**Background**
Warehouses and small factories want pallets moved and racked through the shift without a driver. We will sell them a driverless pallet stacker from a catalogue. It shares aisles with people on foot. Buyers compare it with a manned stacker plus wages, so it sits in the middle of the price range.

**Goals**
- Lift 1,400 kg, centred 600 mm ahead of the fork face, to 3,000 mm.
- Raise that load to full height within 35 s.
- Travel at 1.3 m/s empty and 1 m/s laden, and stop a laden truck from 1 m/s within 0.5 m.
- Work a ten-hour shift at eight pallets an hour, each lifted to full height, with 50 m of laden and 50 m of empty travel.
- Find its own way, and stop for people and obstacles.

**Constraints**
- Pallets are 800 x 1,200 mm, entered from the 800 mm side. The two openings are 227.5 mm wide and 100 mm high, either side of a 145 mm centre block, with bare floor in both. The lowest pallets in the racks stand on the floor.
- It passes doors 2,300 mm high and 1,200 mm wide, and fits a goods lift 2,600 mm long.
- It weighs no more than 1,100 kg empty.
- On-board supply is 24 V. Drives and electronics are rated at 4.3 kW together.
- The customers' charging docks touch the truck's side with two sprung contacts, 212 and 302 mm above the floor, at 80 A.
- Floors are dry indoor concrete with steps of up to 8 mm between slabs.
- ISO 3691-4 applies to driverless trucks. Any lifting chain needs a safety factor of 5 under ISO 3691-1.
- We expect to build 200 a year.

# The design

**Legs under the load, or weight behind it**

The payload presses with 1,400 x 9.81 = 13.7 kN, 600 mm ahead of the fork face. A counterbalanced truck would have its front axle about 150 mm behind that face, so the load tips it with 13.7 x 0.75 = 10.3 kN·m. At the 1,100 kg limit, with its centre of mass 1 m behind the axle, the truck resists with 10.8 kN·m. That leaves no margin.

The pallet openings show bare floor, so I run a leg under each fork. The bogie pivots stand at x -703, and the load centre falls at x -683, just inside the wheelbase. The price is a narrow stance: the rollers' outer edges are only 240 mm from the centreline.

**What fits in a 100 mm opening**

Each fork is a channel folded from 6.35 mm S355, 180 wide and 58 high, that drops over its leg. The pair measures 570 mm over both, inside the 600 mm that the openings span. The mast leans back, so I rake the forks 0.5° against that lean, and their tops lie level at 91 mm. Without any rake the tips would stand at 101 mm. With 0.2° they would stand at 97 mm, and catch where the truck is on a slab more than 3 mm above the pallet's.

The load rollers are 76 mm across to suit. Rocked to their stops they reach 82 mm, and the undersides of the fork tops lie at 84 mm. Rollers of 80 mm would reach 86 mm, and the forks would have to be cut open over them.

Each fork takes 6.9 kN. Its weakest section is where the inner stiffeners end, 400 mm from the face. There the moment is about 1.8 kN·m and the stress about 160 MPa, under half of yield. The stiffeners' end welds take it with every pallet, and their fatigue life has still to be worked out.

The legs are solid 115 x 45 mm bars. About 8 kN at each bogie on a 0.7 m lever gives 5.6 kN·m, or 5.6e6 / 38,800 = 144 MPa on the underside. Most of this comes and goes with every pallet. The mast shoes are therefore rebated to keep their welds off that face, and the leg tie sits near the neutral axis.

**3,000 mm of lift behind a 2,300 mm door**

A single-stage mast would need rails up to the top carriage roller, 495 + 2,926 = 3,421 mm. It would not pass the door. Two stages do: the cylinders lift the inner mast 1,463 mm, and two leaf chains double that at the carriage. Without a load 1,455 mm would be enough. Under 1,400 kg the heel sinks by an estimated 11 mm: 3 each from the legs and the chains, 2 each from the yoke and the mast, and 1 from the tyres. The other 8 mm of stroke raise it by 16.

Lift force is 2 x (1,400 + 125) x 9.81 for load and carriage, plus 1.5 kN of inner mast: 31.4 kN. A single cylinder would need a 64 mm bore. It would have to stand behind the mast's ties and push the battery back. Two 45 mm bores outside the rails have 3,181 mm² and need 9.9 MPa; the pump gives 11. At 10.5 l/min they rise at 55 mm/s, so full height takes 1,463 / 55 = 27 s. Each 36 mm rod stands 1.5 m free and would buckle at about 76 kN, against a thrust of 15.7 kN.

Each chain pulls 7.5 kN and is bought to break at no less than 66.7 kN, a factor of 8.9. The payload's lever to the chains is 718 mm and the carriage rollers are 355 mm apart, so each upper roller takes 13.7 x 718 / 355 / 2 = 14 kN. Its bearing is rated at 22 kN static. At full height the two stages bend forward by roughly 0.8°, so I lean the mast back 0.5°.

The rods float 3 mm in the yoke, so only the rollers and their side pads guide the mast. Closed valves hold the load, and a burst valve sits in each port.

**One wheel that drives and steers**

A differential pair must share an axle line with the fixed rollers, and there is no room for it inside the pallet. One driven, steered wheel at the nose, 1,439 mm from the bogies, avoids this.

- **Traction:** 4.8 N·m x 20 x 0.92 = 88 N·m, or 980 N at the 180 mm wheel. Rolling at 2% of 2,250 kg takes 440 N. At 3,200 rpm the truck does 1.5 m/s.
- **Steering:** 1.27 N·m x 160 x 0.88 = 179 N·m. Turning the wheel on the spot takes about 0.7 x 4,900 N x 0.065 m / 4 = 56 N·m.
- **Structure:** a crossed roller ring carries the wheel unit. The case bearing has rollers because it also takes the gear force; the other axle bearing floats.

Rigid castors would lift the drive wheel in a hollow. The two castors are therefore sprung, with 10 mm of travel to a solid stop. Four shims over each set the drive wheel's load and come out as its tread wears.

**Seeing people, and the side it cannot see**

Two safety scanners stand at the nose corners, outside the body's sides, so each sees across the nose and back along its flank. They make the bumper 1,050 mm wide. Neither sees the forks' path. A scanner low between the forks would be exposed to every pallet, and the photoelectric sensors in the fork tips do not protect people, so the safety controller allows only 0.3 m/s forks first. That can still crush someone against a rack, so safety-rated detection must watch this path and stop the truck; how it sees past a tall load, yet lets the forks into a pallet, is still unsolved. The navigation lidar stands on the head, above most goods.

**A shift on 24 V**

Lifting draws 130 A x 24 V for 27 s, about 23 Wh. Eight lifts an hour average 184 W, travel about 100 W and electronics 120 W. Ten hours need about 4.0 kWh; the 24 V, 210 Ah battery holds 5.0.

The motor's leads rise along the steering axis and hang free for 0.7 m, which takes the twist of ±95°. The forks' cable shares the chain sheave at the same 55 mm radius, so it moves at chain speed. Two DN8 hoses run under the battery floor at 120 mm radius.

**Making 200 a year**

This volume does not pay for press or injection tools. Chassis, mast and carriage are laser- or flame-cut plate and sawn bar and sections, welded; pin and dowel holes that must line up are reamed afterwards. Shafts, rollers and sheaves are turned. The ABS hood and lid are vacuum-formed, and their small bosses are sintered from PA12. Motors, reducers, slewing ring, brake, power pack, chains, castors, battery, drivers and sensors are bought.

**Building it and getting back in**

The painted chassis gets its bogies, castors and electrics first. The whole drive is built on its own plate at the bench, lowered onto two dowels and screwed down; it lifts out on two eye bolts. Cylinders follow, then inner mast and carriage together, chains, bumper, head, battery and covers. The battery slides out through a hatch on the far side. The fork leg unscrews from below to change the drive wheel.

**Check against the brief**

- **1,400 kg at 600 mm:** met for the forks, legs, chains and rollers worked out above, as far as static strength goes; the fork welds' fatigue is open. The welded frame and the stability with a raised load are to be tested; the narrow stance is the weak spot. Missed for a sideways lean, which nothing catches yet: pads beside the mast, just clear of an 8 mm step, must do so, and their reach has to be worked out.
- **3,000 mm:** met at the heel without a load. With one it reaches 90 + 2,926 - 11 = 3,005 mm by estimate, to be tested. The tips then hang about 26 mm below the heel: 16 from the mast, 7 from the forks' own bending and 3 from the legs. That puts them at 2,979 mm. Whether the racks leave room for that is to be tested too; if they don't, the cylinders need 11 mm more stroke. **35 s:** met, 27 s.
- **Pallet:** met on a level floor, with 9 mm over the forks. Where the truck stands on a slab 8 mm above the pallet's, the forks are at 91 + 8 = 99 mm, with only 1 mm over them. A stray of 0.05° in mast or forks uses that up, so entry there isn't shown: the weldments' tolerances must be added up, and the forks made lower if they exceed it.
- **Speed:** met, 1.5 m/s empty where 1.3 is asked; 1 m/s laden needs under half the rated torque.
- **Stop in 0.5 m:** to be tested. It needs 1.1 m/s² x 2,250 kg = 2.5 kN from a wheel carrying an estimated 4.9 kN, a grip of 0.51. The brake can give 3.6 kN.
- **Size:** met, 2,335 x 1,050 x 2,080 mm, for a lift 2,600 mm long and doors 1,200 mm wide and 2,300 mm high.
- **1,100 kg:** met on the 850 kg estimate. The steelwork may bring it to about 965 kg, so it must be weighed.
- **24 V, 4.3 kW:** met as rated; the drives' ratings add up to 4.1 kW and the electronics take under 0.2. The pump's draw from the battery, 3.1 kW, is above its 2.2 kW rating.
- **Ten-hour shift:** to be tested; about 80% of the battery by estimate.
- **8 mm steps:** missed from rest with a load, to be tested at speed. The bogies rock for 13 mm and the castors give 10. But two load rollers meet a sharp edge at once, and at 4 kN each they need 2 x 4 x 23 / 30 = 6 kN of push. The drive gives 2.7 kN at its peak, so the truck rolls over with way on. Where an edge stops it, the vehicle controller must back it off and let it take a run, which it isn't set up to do yet. Its length is to be tested, and so is whether the 0.3 m/s allowed forks first is enough.
- **Dock:** met, strips centred at 212 and 302 mm, with 25 mm² leads and a 125 A fuse for the 80 A.
- **Chain factor:** met, 8.9. **Finding its way, ISO 3691-4:** to be tested. **Stopping for people:** to be tested nose first; missed forks first, where slow travel alone does not protect them.
- **Middle price:** not costed; parts and labour must be priced at 200 a year before it goes in the catalogue.

The model below has neither the pads beside the mast nor the detection for the forks' path yet, and its release waits for both.

design.py (build123d, millimetres) builds the pieces and their assembly, and ends with product, the parts list, where each made piece names the folder of its shop programs. Its other words: bodies: what moves as one, the first standing still; joins: how the copies of a body hold; joints: a tree, each at 0 in the pose drawn; stops: copies that meet at the end of a range; couples: gears, screws, belts and cables; rolls: how it runs on the floor; springs: their two ends; cables: drawn only; order: each copy with the way it comes from, and how far; show: about six seconds of the product at work; along: threaded on before the wire is fixed; carries: the load of its use; yearly: how many are made in a year; spec: the ratings, loads, sizes and flows of such a product; drives: what moves each axis; tools: tool points with their payload; unit: two parts of one bought reducer or screw. Part 1 of 6:

FILE: design.py
"""Autonomous pallet stacker: 1,400 kg to 3,000 mm. X runs from the forks to the body; x = 0 is the front of the outer mast."""

import math
from functools import cache

from build123d import *


# ---- Stock plate and standard parts
T2, T3, T5, T6, T8, T10, T13, T16, T19 = 1.52, 3.04, 4.76, 6.35, 7.94, 9.53, 12.7, 15.88, 19.05
SIDES = (-1, 1)
PITCH = {3: 0.5, 4: 0.7, 5: 0.8, 6: 1, 8: 1.25, 10: 1.5, 12: 1.75, 16: 2, 20: 2.5}
CLEAR = {3: 3.4, 4: 4.5, 5: 5.5, 6: 6.6, 8: 9, 10: 11, 12: 13.5, 16: 17.5}
CAP_HEAD = {3: (5.5, 2.5), 4: (7, 3), 5: (8.5, 4), 6: (10, 5), 8: (13, 6), 10: (16, 8), 12: (18, 10)}  # ISO 4762 head and key
BEARINGS = {"6204": (20, 47, 14), "NUP204": (20, 47, 14), "6006": (30, 55, 13), "NUP1006": (30, 55, 13), "6207": (35, 72, 17)}  # all C3, since pressed rings take up clearance
CIRCLIPS = {10: (9.6, 1, 1.8), 20: (19, 1.2, 2.6), 30: (28.6, 1.5, 3.5), 35: (33, 1.5, 3.9), 55: (58, 2, 5), 72: (75, 2.5, 6.4)}  # DIN 471 and 472: groove, thickness, width
SEAT_FIT, SLIDE_FIT = 0.014, 0.015  # k6 shaft under a bearing, H7 seat in which a standing outer ring slides
WASHER_16 = (17, 30, 3)  # ISO 7089
BORE_FIT, DOWEL_FIT, PRESS_FIT = 0.02, 0.03, 0.05  # N7 seat round a bearing, hole reamed under for a dowel, shaft over its hole
EDGE_BREAK, FLAME_BREAK = 0.3, 1  # on cut edges that a hand meets; wider where a flame-cut edge strays
BOND_LINE = 0.02  # the primer between a hub and its tread

# ---- Chassis
BODY_Y = 430  # half width
INSIDE_Y = BODY_Y - T6
BODY_X, NOSE_X, NOSE_R = 108, 858, 150
SKIRT_X, SKIRT_Z = 700, (58, 236)
SIDE_TOP = 1008
SIDE_EDGE = [(682, SKIRT_Z[1], 17), (668, 560, 2500), (580, SIDE_TOP, 50)]
SKIRT_PATH = [(SKIRT_X, -BODY_Y + T6 / 2), (NOSE_X - T6 / 2, -BODY_Y + T6 / 2, NOSE_R - T6), (NOSE_X - T6 / 2, BODY_Y - T6 / 2, NOSE_R - T6), (SKIRT_X, BODY_Y - T6 / 2)]
LEG_Y, LEG_W = 195, 115
LEG_X, LEG_Z = (-605, 490), (34, 79)
LEG_OUT, LEG_IN = LEG_Y + LEG_W / 2, LEG_Y - LEG_W / 2
SHOE_L, SHOE_Y = 110, 365
SHOE_REBATE = (18, 16)  # it keeps the welds of shoe and sill off the leg's underside, which is in tension
LEG_TIE_X, LEG_TIE_Z, LEG_TIE_TONGUE = (70, 160), 44, (-10, 55)  # the tie lies near the legs' neutral axis; its tongue carries the height encoder
RUN_OUT_R, RUN_OUT_LAND = 40, 6  # it runs out along each leg in two horns, whose tips are dressed into the weld
SILL_L, SILL_H = 115, 22
BULKHEAD_X, WALL_X, WALL_TOP = 160, 390, 975
FLOOR_TOP, WALL_FACE = 160, WALL_X + T6  # the hoses pass under the battery's floor
SHELF_TOP, SHELF_NOTCH = 345, (581, 122)  # the drive is lowered through this notch
SHELF_Z = SHELF_TOP - T13
WEB_Y, CASTOR_TOP = 170, 190
RUB_GUARD, RUB_HOLE = (598, 700, 38), (8, (612, 52))  # each web reaches down to keep debris from the drive wheel
CROSS_Z, CROSS_SIZE, LUG_H, LUG_Y = 700, (60, 4), 80, 256  # the mast's lugs pull on a box section behind the bulkhead
LOOM, FAR_WAY = (-274, 800), (274, 920)  # the head's cables and the far side's cross the walls here
POWER_WAY, LOW_WAY, HOSE_WAY = (-350, 680), (-345, 200), (602, 120)
HOSE_D, HOSE_R = 15, 120  # EN 853 1SN hose DN8, which may be bent to 115
GROMMET_D, SMALL_WAY = 56, 20
SHELF_WAYS, WEB_WAY = [(520, -90), (HOSE_WAY[0], 290), (700, -224), (700, 224)], (520, 255)
SCAN_WAY, SCAN_ANGLE, SKIRT_SAG = (826, 301), 10, 0.5  # the scanners' leads pass the castor brackets and the skirt's corners
CABLE_ARM = ((WALL_FACE, 538), (-125, 25), 950)  # the drive's leads are tied to it

# ---- Running gear
BOGIE_X, ROLLER_PITCH = -703, 92
CHEEK_TOP, CHEEK_CROWN = 70, 74  # along the leg and over the bogie
PIN_GROOVE, PIN_SCREW_L = (18, 6.5), 25  # a set screw in this groove holds each bogie pin
ROCK, ROCK_FACE = 8, (25, 50)  # at a 13 mm step between the rollers each link lies against a sloped face, this far from the pivot
LOAD_D, LOAD_W, LOAD_HUB = 76, 90, 60  # width and hub; rocked to their stops the rollers stay clear of the forks
LINK_Y, LINK_H = LOAD_W / 2 + 2, 44
CASTOR_AT, CASTOR_TRAIL, CASTOR_D, CASTOR_HUB, CASTOR_W = (712, 300), 40, 140, 100, 50
CASTOR_SCREWS = [(x, y) for x in (-52.5, 52.5) for y in (-45, 45)]
CASTOR_PLATE, CASTOR_PIVOT, CASTOR_TRAVEL = (135, 115), (-42, 112), 10  # the wheel's arm swings on a rubber spring to a solid stop
CASTOR_SWING = round(math.degrees(CASTOR_TRAVEL / (CASTOR_TRAIL - CASTOR_PIVOT[0])), 1)
CASTOR_SHIMS = 4  # they set the drive wheel's load, and one comes out for each 1.5 mm that its tread wears
BRACKET_Z = CASTOR_TOP + CASTOR_SHIMS * T2

# ---- Drive unit, about the steering axis
STEER_X, STEER_RANGE = 736, 95
WHEEL_D, WHEEL_W, WHEEL_HUB = 180, 65, 140
MODULE, BACKLASH, GEAR_W = 2.5, 0.2, 20
PINION_HUB, ENCODER_HUB, ENCODER_GEAR_W = (36, 12), (30, 10), 12
AXLE_GEAR_BORE = 30 - 0.035
AXLE_TEETH, IDLER_TEETH, PINION_TEETH, STEER_TEETH = 38, 31, 19, 76
AXLE_Z = WHEEL_D / 2
IDLER_Z = AXLE_Z + MODULE * (AXLE_TEETH + IDLER_TEETH) / 2
PINION_Z = IDLER_Z + MODULE * (IDLER_TEETH + PINION_TEETH) / 2
STEER_CENTRES = MODULE * (STEER_TEETH + PINION_TEETH) / 2
REDUCTION, STEER_REDUCTION = 10, 40
CASE_Y, CASE_T, CASE_FLOOR, CASE_R, CASE_TOP = 36, 48, 22, 64, 300
POCKET_R = (54, 44)
GEAR_Y = CASE_Y + CASE_FLOOR + 1
COVER_SCREWS = [(0, AXLE_Z - 59), *((s * u, z) for s in SIDES for u, z in ((59, AXLE_Z), (56, IDLER_Z + 10), (50, CASE_TOP - 42)))]
REDUCER_SCREWS = [(u, PINION_Z + z) for u in (-26, 26) for z in (-26, 26)]
CASE_SCREWS = [(u, CASE_Y + CASE_T / 2) for u in (-42, 42)]
FORK_LEG_SCREWS, FORK_LEG_W, FORK_LEG_EAR = [(u, -CASE_Y - T19 / 2) for u in (-52, 52)], 76, (152, 16)  # screwed from below, so that the wheel can be changed
FORK_LEG_DOWELS = [(u, -CASE_Y - T19 / 2) for u in (-68, 68)]
DRIVE_DOWEL, DOWEL_SLOT = (0, CASE_Y + CASE_T / 2), (10, 8.03)  # the reducer's neck centres the gear case, and a dowel in a radial slot clocks it
REDUCER_NECK, NECK_DEPTH = 60, 6
RING_D, RING_OD, RING_H, RING_PITCH, RING_PCD, RING_HOLES = 80, 165, 22, 124, (97, 148), 10  # crossed roller bearing 80 x 165 x 22
RING_RECESS, RING_SEAT, RING_SPIGOT, RING_HUB = 3, RING_OD + 0.15, RING_D - 0.02, 112
RING_TOP, PLATE_TOP = SHELF_TOP + RING_RECESS, SHELF_TOP + T19
RING_Z = RING_TOP - RING_H
PLATE_X, PLATE_Y = (-170, 96), 152
PLATE_SCREWS, PLATE_DOWELS, PLATE_EYES = ([(u, s * v) for u in along for s in SIDES] for along, v in (((-136, 54), 139), ((22,), 139), ((-30,), 130)))
GEARMOTOR_PILOT, ANGLE_PILOT, PILOT_PLAY = 50, 36, 0.03
MOTOR_D, STATOR_D, STATOR_L, ROTOR_D = 140, 115, 50, 72
FLANGE_Z, STATOR_Z, SHIELD_Z, BRAKE_Z = (366, 384), 405, 500, 521
STATOR_SEAT, SHIELD_SEAT = STATOR_D - PRESS_FIT, STATOR_D + 1
WAVE_SPRING, WAVE_FITTED, SPRING_SHIM = (39.2, 46.6, 0.6), 2.2, (37, 46.8, 0.3)  # 3.9 high when free, it presses the upper bearing's outer ring with 90 N
BRAKE_D, BRAKE_H, BRAKE_PCD, TIE_PCD = 128, 57.4, 112, 128  # spring-applied brake of size 10, on three M6
BRAKE_HUB, BRAKE_DISC, BRAKE_FLANGE, BRAKE_LEAD = (34, 20), (100, 9), 9, (66, 40)
SHIELD_D, TIE_SINK = 144, (11, 7)  # the tie screws' heads lie under the brake's flange
SHAFT_Z = (262, 599)
GLAND_Z, GLAND_ANGLES, GLAND_PITCH = 482, (-45, 0, 45), 1.5  # each elbow swings past its neighbours as it is screwed in
GLAND_NUT_H, GLAND_OUTLET = 4, 15
PEG_Z, PEG_D, PEG_SINK, POST_D, POST_R, POST_ANGLE = sum(FLANGE_Z) / 2, 12, 20, 16, 82, 108
ENCODER_ANGLE, ENCODER_SHAFT, ENCODER_SHOULDER = 130, 10, 12
GEARMOTOR_SCREWS = [(u, v) for u in (-33, 33) for v in (-33, 33)]
ANGLE_SCREWS = [(0, -27), (0, 27)]
KEYS = {"wheel": (8, 7, 40), "gear": (8, 7, 18), "pinion": (6, 6, 28), "motor": (6, 6, 25), "encoder": (3, 3, 14)}  # DIN 6885 A

# ---- Mast; its sizes are measured along the mast, which leans toward the body
LEAN, LEAN_Z = 0.5, 36
STROKE = 1463  # half the fork travel, with 8 mm for what the truck gives under a load
RAIL_D, RAIL_W, RAIL_T = 115, 45, 14  # width and wall
OUTER_Y, INNER_Y, CHEEK_Y = 280, 230, 180
INNER_X = -29
OUTER_Z, INNER_Z = (92.7, 2025), (85, 2011)
CAP_SCREWS = [(x, RAIL_W / 2 - RAIL_T / 2) for x in (-47, 47)]
TIE_H, OUTER_TIES, INNER_TIES = 100, (215, 500), (230, 1150)
MAST_ROLLERS, CARRIAGE_ROLLERS = (145, 510), (140, 495)
GUIDE_D, STUB_D, COLLAR_D, COLLAR_H, PAD_D = RAIL_D - 2 * RAIL_T - 0.6, 25, 44, 8, 16
TRACK, PAD_SHIM = OUTER_Y - RAIL_T - INNER_Y, 1  # shims under the pads set the side play
TOP_TIE_X, TOP_TIE_Z, TOP_TIE_WALL = (RAIL_D, RAIL_D + 100), (1744, 1804), 4
DUCT_Z, DUCT_SIZE = (860, 1650), (30, 60, 4)
YOKE_X, YOKE_Y, BEAM_X = (31, 227), (287, 339), 157
YOKE_ROOM = 12  # between the yoke and the head, for the mast's play and for what the weldments stray
YOKE_T, YOKE_FOOT = 50.8, 1955
YOKE_Z = (YOKE_FOOT, YOKE_FOOT + YOKE_T)
YOKE_TONGUE, YOKE_THROAT = 33, 135
SHEAVE_X, SHEAVE_Z, SHEAVE_R, SHEAVE_Y = 90, 1893, 55, 79
KEEPER_D, KEEPER_GAP, KEEPER_ANGLES, KEEPER_L = 12, 2, (50, 130), 66  # two bars keep a slack chain in its groove
CHAIN_Y, SIGNAL_Y, CHAIN_H = SHEAVE_Y + 22, SHEAVE_Y + 41, 15  # leaf chain ISO 4347 LH1044, 5/8 inch pitch, laced 4 x 4, certified to break at no less than 66.7 kN
CHAIN_PIN, CHAIN_SLOT, CHAIN_SLOT_PITCH = (6, 23), 5.2, 10  # the anchor's pin, and its two slots that each take a pair of the LH1044's leaves
KEEPER_R = SHEAVE_R + CHAIN_H / 2 + KEEPER_GAP + KEEPER_D / 2
CHAIN_GROOVE = 26  # between the sheave's flanges, clear of the chain's riveted pins as ISO 4347 asks
SIGNAL_WAY = -SIGNAL_Y - 8  # beside the anchor's nut
ANCHOR_STUD, ANCHOR_HEAD, NUT_H, LOCK_NUT_H, ANCHOR_SLEEVE = 120, 36, 14.8, 8, (18, 28)
SPLIT_PIN, SPLIT_PIN_EDGE = (4, 25), 7  # ISO 1234; its hole lies this far from the stud's end and from the lock nut
SWITCH_Y, SWITCH_LEAD, SWITCH_SLOT, LOW_STROKE = -60, 3, 8, 70  # the lower inner tie covers an end switch in the last 3 mm of the stroke
SWITCH_AT = [(SWITCH_Y, INNER_TIES[0] + SWITCH_LEAD), (SWITCH_Y, INNER_TIES[0] + TIE_H + STROKE - SWITCH_LEAD)]
HEIGHT_SWITCH_AT = (-SWITCH_Y, INNER_TIES[0] + LOW_STROKE)  # covered while the forks are at carrying height
SWITCH_SCREWS = (-14, 14)

# ---- Lift cylinders
RAM_X, RAM_Y = 60, 313
BARREL_D, BORE, ROD_D = 55, 45, 36
ROD_GROUND, ROD_LEAD_IN = ROD_D - 0.06, (30, 3)  # 0.025 of chrome brings the rod to 35.99; a 30 degree cone leads it through bush and wiper
ROD_PILOT, ROD_THREADS = (22, 12), [(20, 41), (12, 22)]  # the piston is centred in this reamed bore and seats on the rod's ground end
SEAT_Z, SEAT_W, SEAT_Y = (250, 278), 75, 348
BARREL_Z, NECK_TOP, RAM_TOP = (305, 1846), 1905, 1928  # the lathe does not take the barrel's length, so the thread is in a neck
BARREL_TOP, PORT_Z = BARREL_Z[1], SEAT_Z[0] - 2  # the port's face stands proud of the seat
NUT_PILOT, THREAD_L, RELIEF_L = (49, 10), 18, 4  # a ground pilot centres the head nut; the thread's core is wider than the seal's lip
THREAD_Z = (NECK_TOP - NUT_PILOT[1] - THREAD_L, NECK_TOP - NUT_PILOT[1])
NECK_SPIGOT, SEAL_LEAD_IN = (50, 12), (47, 4)  # the spigot centres the neck and backs its weld; below it a cone leads into the honed bore
REGISTER_Z = BARREL_TOP - NECK_SPIGOT[1] - 0.5
CONE_TOP = REGISTER_Z - 0.3 * (NECK_SPIGOT[0] - SEAL_LEAD_IN[0])  # below the drill's point
ROD_FLOAT, STRAP_PLAY = 3, 4  # the yoke shifts on the rods and the barrels lean after it, so that only the rollers guide the mast
SHOULDER, THRUST_WASHER, ROD_SINK = (16, 40), (18, 32, 1.5), 38
ROD_TOP = YOKE_FOOT - THRUST_WASHER[2]
ROD_END_PLAY = 0.8  # under each shoulder screw's head, so that it never clamps the yoke
ROD_WASHER_Z = ROD_TOP + SHOULDER[1] - WASHER_16[2] - ROD_END_PLAY
PISTON_Z = (318, 398)
NUT_FOOT, NUT_THREAD = PISTON_Z[1] + STROKE, 48
CUP_AT, WEAR_AT = (10, 18), (32, 47)  # seal grooves along the piston
PIPE_D, PIPE_WALL, PIPE_Z, PIPE_R, PIPE_END, UNION_H, PIPE_IN, PORT_D = 12, 1.5, 108, 35, 135, 28, 7, 16  # DIN 2353 size 12L in an M16 x 1.5 port
STRAP_Z, STRAP_END, STRAP_SCREWS = (1741, 1807), 138, [(130, 1756), (130, 1792)]
STRAP_WRAP, SADDLE_Z = 110, 1770
VENT_Z = THREAD_Z[0] - RELIEF_L / 2  # the air over the piston leaves here
STRAP_R = BARREL_D / 2 + T3 / 2
STRAP_CORNER = -STRAP_R * math.tan(math.radians(STRAP_WRAP / 2))
STRAP_PATH = [(STRAP_END - RAM_X, STRAP_R), (STRAP_CORNER - STRAP_PLAY, STRAP_R, BARREL_D / 2),
              (STRAP_CORNER - STRAP_PLAY + (STRAP_CORNER - 2) * math.cos(math.radians(STRAP_WRAP)), STRAP_R + (STRAP_CORNER - 2) * math.sin(math.radians(STRAP_WRAP)))]

# ---- Carriage and forks
FORK_L, FORK_W, FORK_Z, FORK_BEND = 1150, 180, (32, 90), 15
FORK_RAKE = 0.5  # the forks lean this much less than the mast, so that they lie level and enter a 100 mm pallet from a slab 8 mm higher
BAR_X, BAR_H, BAR_Y = (-70, -35), 40, 300
FACE_X, CARRIAGE_TOP, SIDE_BAR_Z, HEEL_Z = BAR_X[0] - T13, 621, (101, 613), 46
TIP_L, TIP_R, TIP_Z = 188, 55, 47
TIP_X = FACE_X - FORK_L + TIP_L
FORK_PATH = [(-FORK_W / 2 + T6 / 2, FORK_Z[0]), (-FORK_W / 2 + T6 / 2, FORK_Z[1] - T6 / 2, FORK_BEND), (FORK_W / 2 - T6 / 2, FORK_Z[1] - T6 / 2, FORK_BEND), (FORK_W / 2 - T6 / 2, FORK_Z[0])]
TIP_SPREAD = math.asin(FORK_W / 2 / math.hypot(TIP_L - TIP_R, FORK_W / 2)) - math.asin(TIP_R / math.hypot(TIP_L - TIP_R, FORK_W / 2))
TIP_APEX = -FORK_W / 2 / math.tan(TIP_SPREAD)
TIP_INSET = T5 / 2 / math.sin(TIP_SPREAD)
TIP_PATH = [(-0.7, -(FORK_W / 2 - T5 / 2 / math.cos(TIP_SPREAD) - 0.2)), (TIP_APEX + TIP_INSET, 0, TIP_R - T5), (-0.7, FORK_W / 2 - T5 / 2 / math.cos(TIP_SPREAD) - 0.2)]
TIP_SENSOR_X, TIP_SENSOR_SCREWS, TIP_EYE_Z = -158, (-10, 10), 68
STIFFENER = (400, 16, 36)
HEEL_T, HEEL_TOP, LEG_NOTCH = 50.8, 130, (124, 83)  # the beam that the forks are welded to bridges both legs
HEEL_SHOULDER = [(105, HEEL_TOP), (150, 175)]  # it is deepest over the legs
SHOULDER_TOP = HEEL_SHOULDER[1][1]
HEEL_BACK = FACE_X + HEEL_T
CHAIN_BAR_Z, TIP_LEADS_X, TIP_LEAD_WAY = HEEL_TOP - T19, -5, (122, 78)
FLAP_PIVOT, FLAP_STOP_Z, FLAP_SWING, EAR_Y = (-52.5, 380), 263, 2.5, 291.5
EAR_ROOM, FLAP_STOP_L = 5, 26  # on both sides of each ear; a spacer on each pivot, picked at assembly, centres the flap
SIDE_BAR_HOLES, SIDE_BAR_PINHOLE = (154, 444), (-48, 350)
EAR_HOLES = {4: [(-78, z) for z in (253, 287, 346)], 7: [(-90, 254)]}
BLADE = ((-103, 95), (-89, 235))
SPRING_Z, SPRING_SINK, SPRING_D, SPRING_WIRE, SPRING_FREE = 222, 7.5, 12, 1, 23
SPRING_FITTED, SPRING_Y = 14.6, (-200, 0, 200)
REST_T, REST_L, REST_Z = 6, 500, (104, 124)  # the pallet presses the flap against this bar
FLAP_SENSOR, JUNCTION, JUNCTION_SCREWS = (60, 150), (0, 290), [(-36, 0), (36, 0)]

# ---- Head
HEAD_X, HEAD_Z, HEAD_R = (165, 403), (1669, 2027), 70
NOTCH = (YOKE_X[1] + YOKE_ROOM, 1956)
CHIN_X, CHIN_TOP = 275, 1747
BRACKET_Y = RAM_Y + BARREL_D / 2
HEAD_MID = BRACKET_Y + T2 / 2
HEAD_PATH = [(HEAD_X[0], -HEAD_MID), (HEAD_X[1] - T2 / 2, -HEAD_MID, HEAD_R - T2), (HEAD_X[1] - T2 / 2, HEAD_MID, HEAD_R - T2), (HEAD_X[0], HEAD_MID)]
HEAD_SCREWS = [(194, 1769), (194, 1688)]
ANTENNA_AT, ANTENNA_SCREWS, ANTENNA_PITS = (238, 1853), (-28, 28), (-56, 56)
LIDAR_X, LIDAR_SHELF, LIDAR_Z, LIDAR_D, LIDAR_TOP = 341, 1945, (1958, 2020), 68, 2083
LIDAR_SCREWS = [(LIDAR_X + u, v) for u in (-38, 38) for v in (-38, 38)]
CHIN_FLOOR, CAMERA_FOOT = (225, 1672), 258
CAMERA_AT, CAMERA_SIZE, CAMERA_SCREWS, CAMERA_SEAM = (221, 1634), (52, 165, 38), (-20, 20), 14
LIDAR_PLUGS, CAMERA_LEADS = (0, 22), (4, -5)  # y of the Ethernet lead and of the 24 V lead
LIDAR_PLUG_Z = LIDAR_Z[0] + 27

# ---- Hood: sections fan round its corner
HOOD_WALL, HOOD_Y, HOOD_DRAFT, HOOD_LAP = 4, 421.5, 3, 30
LID_X, SEAM_X, SEAM_GAP = 158, 404, 2
HUMP_Y = (215, 150)  # foot and top of the hump
# x, z and angle of the section; heights in it of the side plate's edge and the shoulder; the shoulder's blend;
# y and height of the deck's edge; heights of the hump's foot and of the crest
HOOD_ROWS = [
    (380, 130, 0, 301, 390, 60, 335, 473, 476.5, 477.5), (380, 260, 0, 301, 390, 60, 335, 473, 476.5, 477.5), (380, 390, 0, 296, 388, 60, 335, 471, 475, 476),
    (380, 520, 0, 285, 382, 60, 335, 465, 469, 470), (380, 640, 0, 271, 373, 60, 335, 455, 459, 460), (380, 750, 0, 251, 360, 60, 335, 441, 445, 446),
    (380, 830, 2, 235, 346, 60, 335, 425, 429, 430), (380, 860, 10, 228, 338, 59, 335, 415, 419, 420), (380, 860, 19, 228, 338, 56, 335, 416, 420, 421),
    (380, 860, 28, 232, 333, 49, 335, 415, 419, 420), (380, 860, 37, 227, 300, 33, 338, 389, 396, 399), (380, 860, 47, 203, 248, 19, 343, 326, 335, 354),
    (380, 860, 59, 173, 212, 15, 345, 278, 288, 334), (380, 860, 72, 156, 191, 15, 345, 251, 260, 325), (372, 860, 84, 149, 183, 15, 345, 241, 250, 304),
    (335, 860, 90, 148, 182, 15, 345, 241, 250, 291), (280, 860, 90, 148, 182, 15, 345, 239, 250, 278), (225, 860, 90, 148, 181, 14, 345, 225, 238, 251),
    (175, 860, 90, 148, 177, 13, 345, 199, 207, 215), (130, 860, 90, 148, 167, 12, 345, 173, 177, 182)]
HOOD_TRIM = [(SIDE_EDGE[0][0] - HOOD_LAP, SKIRT_Z[1]), (638, 557, 2470), (555, SIDE_TOP - HOOD_LAP, 20)]
HOOD_FOOT = SKIRT_Z[1] + 1
HOOD_SCREWS, WELL_NUT_D = [(627, 708), (663, 347)], 9.6
LID_SCREWS, TONGUE_SCREWS = [(y, 1032) for y in (-35, 35)], [(y, 1128) for y in (-35, 35)]
BOSS_AT, BOSS_TOP, BOSS_D, BOSS_HOLE = (543, -285), 1118, (108, 74, 66), 52
BOSS_RIM_D, BOSS_RIM_SHIFT = 79, 3  # the flare ends in an upright land, set toward the low side of the hood
BEACON_AT, BEACON_SIZE = (BOSS_AT[0], -BOSS_AT[1]), (45, 30)  # behind the hump

# ---- Fittings on the side plates
STOP_AT, STOP_HOLE, STOP_COLLAR = (307, 888), 22.3, (64, 42, 11)
RESET_AT, KEY_AT, ISOLATOR_AT = (560, 800), (580, 735), (290, 790)  # on the far side, with a stop button of its own
ISOLATOR_SIZE, ISOLATOR_HOLE, ISOLATOR_SCREWS = (60, 80, 85), 31, [(0, -30), (0, 30)]
HATCH, HATCH_LAP = ((172, 386), (FLOOR_TOP, 640)), (34, 20)  # the battery slides out on the far side
HATCH_SCREWS = [(x, z) for x in (HATCH[0][0] - 24, HATCH[0][1] + 24) for z in (180, 400, 620)]
FAN_AT, FAN_SIZE, GRILLE_SIZE = (455, 888), 92, 98
FAN_SCREWS = [(u, v) for u in (-41.25, 41.25) for v in (-41.25, 41.25)]  # 92 mm fan
SOCKET_AT, SOCKET_HOLE, SOCKET_FLOOR, LATCH_X, LATCH_Z = (554, 676), 44, 10, (40, 50), 16
CONTACT_SIZE, CONTACT_PCD = (5, 9, 11), 27
CONTACT_SHANK = (4, 8)
SOCKET_SCREWS = [(u, v) for u in (-26, 26) for v in (-26, 26)]
PAD_AT, PAD_BASE, PAD_FACE, PAD_H, PAD_LAND = (407, 257), (404, 190), (312, 138), 26, 3
PAD_SCREWS = [(-118, 0), (118, 0)]
STRIP_SIZE, STRIP_Z, STRIP_SCREWS = (305, 42), (-45, 45), (-130, 0, 130)
STUD_X, STUD_WAY, TERMINAL_NUT = STRIP_SCREWS[2], (54, 30), 5.2  # the last screw of each strip is its terminal
PILLAR, LUG_SIZE, LUG_BARREL = (6.6, 14, 42), (14, 2, 27), (7, 9, 13)  # strip, brass pillar and lug are clamped metal to metal
VENTS = [(480, z) for z in range(780, 941, 20)]  # air outlet on the far side

# ---- Scanners and bumper
SCANNER_X, SCANNER_Y, SCANNER_TURN = 960, BODY_Y + 5, 45  # outside the body's sides, so that each sees across the nose and straight back along its flank
GUARD_R, GUARD_X, GUARD_LOW, GUARD_HIGH = 77, 1030, (62, 170), (211, 246)
GUARD_Y, GUARD_HALF = 375, 120
GUARD_MID = GUARD_HALF - T3 / 2
GUARD_PATH = [(NOSE_X + T13, -GUARD_MID), (GUARD_X - T3 / 2, -GUARD_MID, GUARD_R), (GUARD_X - T3 / 2, GUARD_MID, GUARD_R), (NOSE_X + T13, GUARD_MID)]
GUARD_SCREWS, ROOF_SCREWS = [(-140, z) for z in (125, 222)], [(NOSE_X + T13 / 2, y) for y in (-70, 70)]
GUARD_EAR, GUARD_SLOT, GUARD_WAY = (-155, 108), 35, -68  # the ear is inboard and the slot for the beam outboard
SCANNER_SCREWS, SCANNER_PORT = [(0, y) for y in (-35, 35)], 120
BUMPER_D, BUMPER_WALL, BUMPER_Z, BUMPER_R, BUMPER_START, BUMPER_SCREW = 30, 2.5, 80, 90, 518, 534
BUMPER_X, BUMPER_Y, BUMPER_HOLE = GUARD_X + BUMPER_D / 2, BODY_Y + BUMPER_D / 2, 20
BUMPER_FLARE, BUMPER_WIDE = (600, 840), GUARD_Y + GUARD_HALF + BUMPER_D / 2  # between these x it swings out round the scanners
BUMPER_SIDE = [(BUMPER_START, BUMPER_Y), (BUMPER_FLARE[0], BUMPER_Y), (BUMPER_FLARE[1], BUMPER_WIDE), (BUMPER_X, BUMPER_WIDE)]
BUMPER_PATH = [*((x, -y) for x, y in BUMPER_SIDE), *reversed(BUMPER_SIDE)]
EDGE_X, EDGE_Y, EDGE_LEAD = 1101, 415, -80

# ---- Battery, power pack and electrics
BATTERY_X, BATTERY_Y, BATTERY_H = (178, 378), 270, 400
BATTERY_FOOT, RUNNER, RUNNER_X = (25, 4), (30, 4), (205, 351)
BATTERY_SCREWS = [(x, BATTERY_Y + 14) for x in RUNNER_X]
BATTERY_Z, HOOK_Y = FLOOR_TOP + RUNNER[1], -BATTERY_Y - BATTERY_FOOT[0]
PACK_AT, PACK_TANK, PACK_BLOCK = (495, 290), (150, 170, 280), 60
PACK_SCREWS = [(u, v) for u in (-55, 55) for v in (-100, 100)]
HEAT_PLATE = ((-392, 165), (400, 620))
HEAT_SCREWS = [(y, z) for y in (-370, -5) for z in (420, 600)]
WIRE_BOX_X, WIRE_SCREWS = SHEAVE_X - SHEAVE_R, (-40, 40)
BOARD_AT, BOARD_SIZE, BOARD_LIFT = (74, 880), (200, 110), 12
BOARD_SCREWS = [(u, v) for u in (-94, 0, 94) for v in (-49, 49)]
# each unit: what carries it, its place there, its size, its screws' thread and count, its sockets in each row
UNITS = {
    "Traction driver": ("heat plate", (-100, 510), (150, 180, 60), 5, 4, (8, 1)), "Pump driver": ("heat plate", (80, 510), (130, 170, 55), 5, 4, (6, 1)),
    "Steering driver": ("heat plate", (-280, 510), (110, 150, 45), 5, 4, (6, 1)), "Computer": ("wall", (-195, 705), (150, 110, 55), 5, 4, (3,)),
    "Safety controller": ("wall", (-25, 705), (130, 110, 70), 4, 2, (8, 8)), "Vehicle controller": ("wall", (118, 705), (104, 110, 45), 4, 2, (7, 7)),
    "Network switch": ("wall", (-290, 895), (110, 90, 40), 4, 2, (7,)), "Converter": ("wall", (-130, 895), (130, 90, 45), 4, 2, (4,)),
    "Main contactor": ("shelf", (560, -182), (56, 50, 60), 5, 2, (4,)), "Charge contactor": ("shelf", (572, -270), (56, 50, 60), 5, 2, (3,)),
    "Fuse holder": ("shelf", (560, -348), (80, 60, 30), 5, 2, (5, 1)), "Plus bar": ("shelf", (670, -288), (80, 60, 30), 5, 2, (4, 1)),
    "Minus bar": ("shelf", (680, -176), (110, 32, 30), 5, 2, (7,)), "Precharge module": ("shelf", (455, -388), (56, 50, 40), 5, 2, (3,)),
    "Battery plug": ("wall back", (345, 700), (56, 100, 26), 6, 2, (3,))}
EAR, EAR_T, PLUG_H, PLUG_EDGE, PLUG_ROWS = 12, 4, 12, 16, 70

# ---------------------------------------------------------------- Shared features
X, Y, Z = Vector(1, 0, 0), Vector(0, 1, 0), Vector(0, 0, 1)
CUT, UP, THROUGH = Mode.SUBTRACT, (Align.CENTER, Align.CENTER, Align.MIN), 2100
MAST = Pos(0, 0, LEAN_Z) * Rot(0, LEAN, 0) * Pos(0, 0, -LEAN_Z)
FORKS = MAST * Pos(FACE_X, 0, FORK_Z[0]) * Rot(0, -FORK_RAKE, 0) * Pos(-FACE_X, 0, -FORK_Z[0])
DRIVE = Pos(STEER_X, 0, 0)


def aim(point, way, x_dir=None):
    """A frame at point whose z axis runs along way."""
    return Location(Plane(Vector(point), x_dir or (Y if abs(Vector(way).X) > 0.9 else X), way))


def flank(y, t, side):
    """The frame of a plate drawn in x and z that lies from y to y + t on that side."""
    return aim((0, y + t if side > 0 else -y, 0), -Y)


def cross(x):
    """The frame of a plate drawn in y and z that starts at x."""
    return aim((x, 0, 0), X)


def polar(r, angle):
    return r * math.cos(math.radians(angle)), r * math.sin(math.radians(angle))


def circle_of(pcd, count, start=0):
    return [polar(pcd / 2, start + 360 * k / count) for k in range(count)]


def moved(points, by):
    return [(x + by[0], y + by[1]) for x, y in points]


def both_ways(points):
    """A half outline and its mirror image in x."""
    return [*points, *((-p[0], *p[1:]) for p in reversed(points))]


def outline(points):
    """A sketch through corners (x, y), or (x, y, radius) where they are rounded."""
    spots, runs = [Vector(p[0], p[1]) for p in points], []
    for k, p in enumerate(spots):
        u, v = (spots[k - 1] - p).normalized(), (spots[(k + 1) % len(spots)] - p).normalized()
        r, half = points[k][2] if len(points[k]) > 2 else 0, math.radians(u.get_angle(v)) / 2
        runs.append([p + u * (r / math.tan(half)), p + (u + v).normalized() * (r / math.sin(half) - r), p + v * (r / math.tan(half))] if r else [p])
    edges = []
    for last, run in zip(runs[-1:] + runs, runs):
        if (run[0] - last[-1]).length > 1e-6:
            edges.append(Edge.make_line(last[-1], run[0]))
        if len(run) > 1:
            edges.append(Edge.make_three_point_arc(*run))
    face = Face(Wire(edges))
    return face if face.normal_at().Z > 0 else -face


def frame(x, y, r=0):
    """A rectangular sketch between limits."""
    return outline([(x[0], y[0], r), (x[1], y[0], r), (x[1], y[1], r), (x[0], y[1], r)])


def strip(path, t):
    """The section of a bent sheet whose middle runs along path; a corner gives its inside radius."""
    spots = [Vector(p[0], p[1]) for p in path]
    ways = [(b - a).normalized() for a, b in zip(spots, spots[1:])]
    edges = {1: [], -1: []}
    for k, p in enumerate(spots):
        a, b = ways[max(k - 1, 0)], ways[min(k, len(ways) - 1)]
        for side, edge in edges.items():
            q = p + Z.cross(a + b) * (side * t / 2 / (1 + a.dot(b)))
            edge.append((q.X, q.Y, path[k][2] + t * (a.cross(b).Z * side < 0)) if len(path[k]) > 2 else (q.X, q.Y))
    return outline(edges[1] + edges[-1][::-1])


def raised(sketch, z0, z1, mode=Mode.ADD):
    extrude(sketch.moved(Pos(0, 0, z0)), z1 - z0, mode=mode)


def slab(x, y, z, mode=Mode.ADD):
    with Locations((x[0], y[0], z[0])):
        Box(x[1] - x[0], y[1] - y[0], z[1] - z[0], align=Align.MIN, mode=mode)


def about(width):
    return -width / 2, width / 2


def spun(profile):
    """A half section (radius, z) to revolve about Z."""
    return Plane.XZ * outline(profile)


def sleeve(bore, d, z0, z1):
    return spun([(bore / 2, z0), (d / 2, z0), (d / 2, z1), (bore / 2, z1)])


def pins(d, length, *places, mode=Mode.ADD):
    """Round bars that rise from each place along its z."""
    with Locations(*places):
        Cylinder(d / 2, length, align=UP, mode=mode)


def holes(d, points):
    """Through holes along Z."""
    with Locations(*points):
        Hole(d / 2, THROUGH)


def bores(d, depth, *mouths):
    """Flat-bottomed holes that sink from each mouth against its z."""
    with Locations(*mouths):
        Cylinder(d / 2, depth, align=(Align.CENTER, Align.CENTER, Align.MAX), mode=CUT)


def blind(d, depth, *mouths, thread=True):
    """Blind holes that end in the drill's point; under a thread the core hole goes three pitches deeper."""
    core, floor = (d - PITCH[d], depth + 3 * PITCH[d]) if thread else (d, depth)
    wall = [(d / 2, -depth), (core / 2, -depth)] if thread else []
    with Locations(*mouths):
        add(Solid.revolve(spun([(0, 0), (d / 2, 0), *wall, (core / 2, -floor), (0, -floor - 0.3 * core)]), 360, Axis.Z), mode=CUT)


def countersunk(d, z, points):
    """Seats for ISO 10642 heads in the face at z."""
    with Locations(*((x, y, z) for x, y in points)):
        CounterSinkHole(CLEAR[d] / 2, 1.12 * d + 0.1, counter_sink_angle=90)


def slots(length, width, z, points, turn=0):
    """Slots between two heights, along x unless they are turned."""
    with BuildSketch(Plane.XY.offset(z[0])) as cuts:
        with Locations(*points):
            SlotOverall(length, width, rotation=turn)
    extrude(cuts.sketch, z[1] - z[0], mode=CUT)


def keyway(d, key, z):
    """A DIN 6885 keyway in a shaft of diameter d, on its +x side, centred on z."""
    width, height, length = KEYS[key]
    with BuildSketch(Plane((d / 2 - height / 2 - 0.5, 0, z), Z, X)) as slot:
        SlotOverall(length, width)
    extrude(slot.sketch, height, mode=CUT)


def hub_keyway(d, key):
    """The keyway's width and its reach from the axis, in a hub of bore d."""
    return KEYS[key][0], d / 2 + KEYS[key][1] / 2 - 0.2


def teeth(count):
    """An involute spur gear's outline, with a tooth on +x."""
    pitch = MODULE * count / 2
    base, tip, root = pitch * math.cos(math.radians(20)), pitch + MODULE, pitch - 1.25 * MODULE
    roll = lambda r: math.tan(math.acos(min(base / r, 1))) - math.acos(min(base / r, 1))
    half = lambda r: math.degrees((math.pi * MODULE - BACKLASH) / 4 / pitch + roll(pitch) - roll(r))
    radii, edges = (max(base, root), (max(base, root) + tip) / 2 - 0.3, tip), []
    for k in range(count):
        a = 360 * k / count
        for s in SIDES:
            edges.append(Edge.make_three_point_arc(*(polar(r, a + s * half(r)) for r in radii)))
            if root < base:
                edges.append(Edge.make_line(polar(root, a + s * half(base)), polar(base, a + s * half(base))))
        edges.append(Edge.make_three_point_arc(*(polar(tip, a + s * half(tip)) for s in (-1, 0, 1))))
        edges.append(Edge.make_three_point_arc(polar(root, a + half(root)), polar(root, a + 180 / count), polar(root, a + 360 / count - half(root))))
    face = Face(Wire(edges))
    return face if face.normal_at().Z > 0 else -face


# ---------------------------------------------------------------- Standard parts
@cache
def make_screw(standard, d, length):
    head, key = CAP_HEAD[d]
    if standard == "ISO4762":
        top, crown = d, [(0, d), (head / 2 - d / 12, d), (head / 2, d - d / 12), (head / 2, 0), (d / 2, 0)]
    elif standard == "ISO7380":
        head = {4: 7.6, 5: 9.5, 6: 10.5, 8: 14}[d]
        top, key, crown = 0.55 * d, 0.62 * d, [(0, 0.55 * d), (0.38 * d, 0.55 * d), (head / 2 - d / 8, 0.3 * d), (head / 2, d / 12), (head / 2, 0), (d / 2, 0)]
    elif standard == "ISO10642":
        top, key, crown = 0, 0.62 * d, [(0, 0), (1.12 * d, 0), (d / 2, -0.62 * d)]
    else:
        top, key, crown = 0, d / 2, [(0, 0), (d / 2, 0)]
    with BuildPart() as screw:
        revolve(spun([*crown, (d / 2, 0.5 - length), (d / 2 - 0.5, -length), (0, -length)]))
        with BuildSketch(Plane.XY.offset(top)):
            RegularPolygon(key / 2, 6, major_radius=False)
        extrude(amount=-0.4 * d, mode=CUT)
    return screw.part


def make_shoulder_screw():
    d, length = SHOULDER
    with BuildPart() as screw:
        revolve(spun([(0, -18), (5, -18), (6, -17), (6, -4), (4.8, -4), (4.8, 0), (d / 2, 0), (d / 2, length), (12, length), (12, length + 9), (11, length + 10), (0, length + 10)]))
        with BuildSketch(Plane.XY.offset(length + 10)):
            RegularPolygon(4, 6, major_radius=False)
        extrude(amount=-6.6, mode=CUT)
    return screw.part


@cache
def make_nut(d, flats, height):
    with BuildPart() as nut:
        with BuildSketch():
            RegularPolygon(flats / 2, 6, major_radius=False)
            Circle(d / 2, mode=CUT)
        extrude(amount=height)
    return nut.part


@cache
def make_sleeve(bore, d, length):
    """Bushes, shims, spacers and seals."""
    with BuildPart() as ring:
        revolve(sleeve(bore, d, 0, length))
    return ring.part


@cache
def make_insert():
    with BuildPart() as insert:
        revolve(sleeve(5, 6, -8, 0))
    return insert.part


@cache
def make_dowel(d, length):
    with BuildPart() as dowel:
        Cylinder(d / 2, length, align=UP)
        chamfer(dowel.edges().filter_by(GeomType.CIRCLE), 0.5)
    return dowel.part


@cache
def make_bearing_ring(size, inner):
    d, outside, width = BEARINGS[size]
    shoulder = round(d + 0.32 * (outside - d), 1)
    with BuildPart() as ring:
        seat, race = (d / 2, shoulder / 2) if inner else (outside / 2, shoulder / 2 + 0.1)
        revolve(spun([(seat, 0, 0.6), (race, 0), (race, width), (seat, width, 0.6)]))
        if size in ("6204", "6006", "NUP1006"):
            play = 0 if inner else 0.04
            revolve(sleeve(shoulder - 1, shoulder + 5 + 2 * play, width / 2 - 3 - play, width / 2 + 3 + play), mode=Mode.ADD if inner else CUT)
    return ring.part


@cache
def make_circlip(d):
    groove, t, width = CIRCLIPS[d]
    way = 1 if groove < d else -1
    with BuildPart() as ring:
        with BuildSketch():
            Circle(groove / 2 + width * (way > 0))
            Circle(groove / 2 - width * (way < 0), mode=CUT)
            Rectangle(d / 7, d, align=(Align.CENTER, Align.MAX), mode=CUT)
            with Locations(*(polar(groove / 2 + way * width / 2, -90 + s * 17) for s in SIDES)):
                Circle(width / 4, mode=CUT)  # for the pliers
        extrude(amount=t)
    return ring.part


@cache
def make_key(key):
    width, height, length = KEYS[key]
    with BuildPart() as bar:
        with BuildSketch():
            SlotOverall(length, width)
        extrude(amount=height)
    return bar.part


def make_split_pin():
    """As fitted in an M16 stud: the eye above z = 0, the two half-round legs bent apart below the stud."""
    d, eye, spread = 0.9 * SPLIT_PIN[0], 3.55, 60
    with BuildPart() as pin:
        for s in SIDES:
            with BuildLine(Plane.XZ) as leg:
                Line((0, 2), (0, -16))
                bend = JernArc((0, -16), (0, -1), d, s * spread)
                Line(bend @ 1, bend @ 1 + (bend % 1) * (SPLIT_PIN[1] - 16 - bend.length))
            with BuildSketch(Plane.XY.offset(2)) as wire:
                Circle(d / 2)
                with Locations((-s * (d - 0.04), 0)):
                    Rectangle(2 * d, 2 * d, mode=CUT)
            sweep(wire.sketch, leg.line)
        pins(2 * eye, d - 0.4, aim((0, 0.2 - d / 2, eye + 0.9), Y))
        bores(d, d, aim((0, d / 2, eye + 0.9), Y))
    return pin.part


def make_wave_spring():
    bore, outside, t = WAVE_SPRING
    rise = (WAVE_FITTED - t) / 2
    rims = [Edge.make_spline([(*polar(d / 2, a), rise + polar(rise, 3 * a)[0]) for a in range(0, 360, 10)], periodic=True) for d in (bore, outside)]
    with BuildPart() as spring:
        extrude(Face.make_surface_from_curves(*rims), t, dir=Z)
    return spring.part


@cache
def make_grommet(t, hole=GROMMET_D, lip=2):
    r = hole / 2
    with BuildPart() as grommet:
        revolve(spun([(r - 3, -2), (r + lip, -2), (r + lip, 0), (r, 0), (r, t), (r + lip, t), (r + lip, t + 2), (r - 3, t + 2)]))
    return grommet.part


# ---------------------------------------------------------------- Chassis
def make_leg():
    with BuildPart() as leg:
        slab(LEG_X, about(LEG_W), LEG_Z)
    return leg.part


def make_leg_cheek():
    with BuildPart() as cheek:
        extrude(outline([(-806, 29, 6), (-770, 13, 30), (-650, 13, 60), (-552, 27), (-490, LEG_Z[0] + 2), (-490, CHEEK_TOP), (LEG_X[0], CHEEK_TOP), (LEG_X[0] - 30, CHEEK_CROWN), (-806, CHEEK_CROWN, 12)]), T16)
        holes(20, [(BOGIE_X, LOAD_D / 2)])
        bores(6, CHEEK_CROWN - LOAD_D / 2, aim((BOGIE_X, CHEEK_CROWN, T16 / 2), Y))  # for the set screw that locks the pin
    return cheek.part

def make_bogie_stop():
    """Welded inside each cheek, over the link; drawn about the bogie's pivot."""
    rocked = math.radians(ROCK)
    face = [(x, LINK_H / 2 / math.cos(rocked) + x * math.tan(rocked)) for x in ROCK_FACE]
    with BuildPart() as stop:
        extrude(outline(both_ways([*face, (ROCK_FACE[1], LEG_Z[1] - LOAD_D / 2)])), T10)
    return stop.part


def make_leg_tie():
    (front, back), (tip, half) = LEG_TIE_X, LEG_TIE_TONGUE
    land = LEG_IN - RUN_OUT_LAND
    side = [(tip, half, 10), (front, half, 20), (front, land, RUN_OUT_R), (front - RUN_OUT_R, land), (front - RUN_OUT_R, LEG_IN),
            (back + RUN_OUT_R, LEG_IN), (back + RUN_OUT_R, land), (back, land, RUN_OUT_R)]
    with BuildPart() as tie:
        extrude(outline([*side, *((p[0], -p[1], *p[2:]) for p in reversed(side))]), T13)
        holes(5, [(WIRE_BOX_X, y) for y in WIRE_SCREWS])
    return tie.part


def make_mast_shoe():
    with BuildPart() as shoe:
        slab(about(SHOE_L), (LEG_OUT, SHOE_Y), LEG_Z)
        slab(about(SHOE_L), (LEG_OUT, LEG_OUT + SHOE_REBATE[0]), (LEG_Z[0], LEG_Z[0] + SHOE_REBATE[1]), CUT)
    return shoe.part


def make_sill():
    with BuildPart() as sill:
        slab(about(SILL_L), (LEG_OUT + SHOE_REBATE[0], BODY_Y), (SKIRT_Z[0] - SILL_H, SKIRT_Z[0]))
    return sill.part


def make_floor():
    with BuildPart() as floor:
        extrude(frame((BULKHEAD_X + T8, WALL_X), about(2 * INSIDE_Y)), T6)
        holes(8, BATTERY_SCREWS)
    return floor.part


def make_battery_runner():
    with BuildPart() as runner:
        slab(about(RUNNER[0]), (HOOK_Y - 25, INSIDE_Y), (0, RUNNER[1]))
        holes(CLEAR[8], [(0, BATTERY_SCREWS[0][1])])
    return runner.part


def make_battery_hook():
    """The battery's foot slides under its lip."""
    lip = BATTERY_FOOT[1] + 0.5
    with BuildPart() as hook:
        extrude(outline([(-20, 0), (0, 0), (0, lip), (10, lip), (16, lip + 3), (16, 20, 4), (-20, 20, 4)]), T10)
    return hook.part


def make_cross_beam():
    size, wall = CROSS_SIZE
    with BuildPart() as box:
        with BuildSketch(Plane.XZ):
            RectangleRounded(size, size, 2 * wall)
            RectangleRounded(size - 2 * wall, size - 2 * wall, wall, mode=CUT)
        extrude(amount=INSIDE_Y, both=True)
    return box.part


def make_cable_arm():
    x, y, _ = CABLE_ARM
    with BuildPart() as arm:
        extrude(frame(x, y), T5)
        raised(frame((x[0] + 20, x[1] - 35), (y[0] + 20, y[1] - 20), 10), 0, T5, CUT)
        with Locations((x[1] - 12, sum(y) / 2)):
            with GridLocations(0, 18, 1, 8):
                Hole(3, THROUGH)  # for the cable ties
    return arm.part


def make_bulkhead():
    with BuildPart() as wall:
        extrude(outline(both_ways([(INSIDE_Y, LEG_Z[1]), (INSIDE_Y, WALL_TOP), (410, WALL_TOP), (410, 1012, 10), (340, 1034), (HUMP_Y[1], 1046)])), T8)
        holes(30, [(s * RAM_Y, PIPE_Z - 2) for s in SIDES])
        holes(GROMMET_D, [LOOM, LOW_WAY])
        holes(CLEAR[5], LID_SCREWS)
    return wall.part


def unit_screws(carrier):
    """The tapped holes that the units on a carrier need, as (thread, x, y)."""
    return [(d, at[0] + u, at[1] + v) for name, (on, at, _, d, _, _) in UNITS.items() if on.startswith(carrier) for u, v in unit_ears(name)]


def unit_ears(name):
    _, _, (w, h, _), _, count, _ = UNITS[name]
    return [(s * (w + EAR) / 2, v) for s in SIDES for v in ((0,) if count == 2 else about(h - 24))]


def tap_for_units(carrier):
    for size in {d for d, _, _ in unit_screws(carrier)}:
        holes(size, [(x, y) for d, x, y in unit_screws(carrier) if d == size])


HOSE_HOLES = [(s * RAM_Y, HOSE_WAY[1]) for s in SIDES]
WALL_WAYS = [LOOM, FAR_WAY, POWER_WAY, LOW_WAY, *HOSE_HOLES]


def make_mid_wall():
    with BuildPart() as wall:
        extrude(outline(both_ways([(INSIDE_Y, LEG_Z[1]), (INSIDE_Y, WALL_TOP), (110, WALL_TOP, 20), (70, 1142, 10)])), T6)
        holes(GROMMET_D, WALL_WAYS)
        holes(CLEAR[5], TONGUE_SCREWS)
        holes(6, HEAT_SCREWS)
        holes(3, moved(BOARD_SCREWS, BOARD_AT))
        tap_for_units("wall")
    return wall.part


def side_outline():
    return outline([(BODY_X, SKIRT_Z[0]), (SKIRT_X, SKIRT_Z[0]), (SKIRT_X, SKIRT_Z[1]), *SIDE_EDGE, (159, SIDE_TOP, 22), (BODY_X, 867, 80)])


def make_near_side_plate():
    with BuildPart() as side:
        extrude(side_outline(), T6)
        holes(STOP_HOLE, [STOP_AT])
        holes(FAN_SIZE - 4, [FAN_AT])
        holes(CLEAR[4], moved(FAN_SCREWS, FAN_AT))
        holes(SOCKET_HOLE, [SOCKET_AT])
        holes(4, moved(SOCKET_SCREWS, SOCKET_AT))
        holes(6, [*moved(PAD_SCREWS, PAD_AT), (BUMPER_SCREW, BUMPER_Z)])
        slots(*STUD_WAY, (0, T6), moved([(STUD_X + (STUD_WAY[0] - STUD_WAY[1]) / 2, z) for z in STRIP_Z], PAD_AT))  # the lugs pass through with the pad
        holes(CLEAR[5], HOOD_SCREWS)
    return side.part


def make_far_side_plate():
    with BuildPart() as side:
        extrude(side_outline(), T6)
        slots(110, 8, (0, T6), VENTS)
        extrude(frame(*HATCH, 15), T6, mode=CUT)
        holes(STOP_HOLE, [STOP_AT, RESET_AT, KEY_AT])
        holes(ISOLATOR_HOLE, [ISOLATOR_AT])
        holes(CLEAR[6], moved(ISOLATOR_SCREWS, ISOLATOR_AT))
        holes(6, [*HATCH_SCREWS, (BUMPER_SCREW, BUMPER_Z)])
        holes(CLEAR[5], HOOD_SCREWS)
    return side.part


def make_battery_hatch():
    with BuildPart() as hatch:
        extrude(frame(*((low - lap, high + lap) for (low, high), lap in zip(HATCH, HATCH_LAP)), 12), T2)
        holes(CLEAR[6], HATCH_SCREWS)
    return hatch.part


SKIRT_WAYS = [*(Pos(NOSE_X - NOSE_R, s * (BODY_Y - NOSE_R), SCANNER_PORT) * Rot(0, 0, s * SCAN_ANGLE) * cross(NOSE_R - T6) for s in SIDES), aim((NOSE_X - T6, EDGE_LEAD, BUMPER_Z), X)]


def make_skirt():
    with BuildPart() as skirt:
        raised(strip(SKIRT_PATH, T6), *SKIRT_Z)
        bores(8, T6, *(aim((NOSE_X, s * (GUARD_Y + y), z), X) for s in SIDES for y, z in GUARD_SCREWS))
        bores(SMALL_WAY, T6 + 1, *(at * Pos(0, 0, T6) for at in SKIRT_WAYS))
    return skirt.part


GEARMOTOR_AT = (-STEER_CENTRES, 0)
ANGLE_AT = polar(STEER_CENTRES, ENCODER_ANGLE)
POSTS = [polar(POST_R, s * POST_ANGLE) for s in SIDES]


def make_drive_shelf():
    half = [(WALL_FACE, INSIDE_Y), (630, INSIDE_Y), (630, 395, 10), (770, 290, 40), (816, SHELF_NOTCH[1], 5), (*SHELF_NOTCH, 15)]
    with BuildPart() as shelf:
        extrude(outline([*((p[0], -p[1], *p[2:]) for p in half), *reversed(half)]), T13)
        holes(10, moved(PLATE_SCREWS, (STEER_X, 0)))
        holes(8 - DOWEL_FIT, moved(PLATE_DOWELS, (STEER_X, 0)))
        holes(GROMMET_D, SHELF_WAYS)
        holes(8, moved(PACK_SCREWS, PACK_AT))
        tap_for_units("shelf")
    return shelf.part


def drive_plate_outline():
    return frame(PLATE_X, about(2 * PLATE_Y), 20)


def make_drive_plate():
    """The whole drive is built on it and lifts out with it; ring, gearmotor and encoder have their pilots in it."""
    with BuildPart() as plate:
        extrude(drive_plate_outline(), T19)
        holes(RING_PITCH + 10, [(0, 0)])
        bores(RING_SEAT, RING_RECESS, aim((0, 0, 0), -Z))
        holes(5, OUTER_SCREWS)
        holes(GEARMOTOR_PILOT, [GEARMOTOR_AT])
        holes(6, moved(GEARMOTOR_SCREWS, GEARMOTOR_AT))
        holes(ANGLE_PILOT, [ANGLE_AT])
        holes(4, moved(ANGLE_SCREWS, ANGLE_AT))
        holes(POST_D - DOWEL_FIT, POSTS)
        holes(CLEAR[10], PLATE_SCREWS)
        holes(8.03, PLATE_DOWELS)
        holes(10, PLATE_EYES)  # for two eye bolts
    return plate.part


def make_web():
    low, nose, (start, end, foot) = SKIRT_Z[0], NOSE_X - T6, RUB_GUARD
    with BuildPart() as web:
        extrude(outline([(WALL_FACE, LEG_Z[1]), (LEG_X[1], LEG_Z[1]), (LEG_X[1], low), (start, low), (start, foot, 8), (end, foot, 8), (end, low),
                         (nose, low), (nose, SKIRT_Z[1] - 6), (790, SHELF_Z), (WALL_FACE, SHELF_Z)]), T10)
        holes(GROMMET_D, [HOSE_WAY, WEB_WAY])
        holes(RUB_HOLE[0], [RUB_HOLE[1]])
    return web.part


def make_castor_bracket():
    with BuildPart() as bracket:
        extrude(outline([(620, WEB_Y), (NOSE_X - T6, WEB_Y), (NOSE_X - T6, INSIDE_Y, NOSE_R - T6), (620, INSIDE_Y)]), T13)
        holes(10, moved(CASTOR_SCREWS, CASTOR_AT))
        holes(SMALL_WAY, [SCAN_WAY])
    return bracket.part


# ---------------------------------------------------------------- Bogies and castors
def make_bogie_link():
    with BuildPart() as link:
        with BuildSketch():
            SlotCenterToCenter(ROLLER_PITCH, LINK_H)
        extrude(amount=T10)
        holes(19.97, [(x, 0) for x in about(ROLLER_PITCH)])
        holes(23, [(0, 0)])
    return link.part


def make_bogie_pin():
    r, end = 9.98, T16 + LEG_W / 2 - LINK_Y
    with BuildPart() as pin:
        revolve(spun([(0, -end), (r - 0.8, -end), (r, 0.8 - end), (r, 0), (14, 0), (14, 2.5), (13.5, 3), (0, 3)]))
        revolve(sleeve(PIN_GROOVE[0], 22, -(T16 + PIN_GROOVE[1]) / 2, -(T16 - PIN_GROOVE[1]) / 2), mode=CUT)
    return pin.part


def make_load_axle():
    r, shoulder, end = 10 + SEAT_FIT / 2, LOAD_W / 2 - BEARINGS["6204"][2], LINK_Y + T10
    with BuildPart() as axle:
        revolve(spun([(0, -end), (r - 0.8, -end), (r, 0.8 - end), (r, -shoulder), (12.5, -shoulder), (12.5, shoulder), (r, shoulder), (r, end - 0.8), (r - 0.8, end), (0, end)]))
    return axle.part
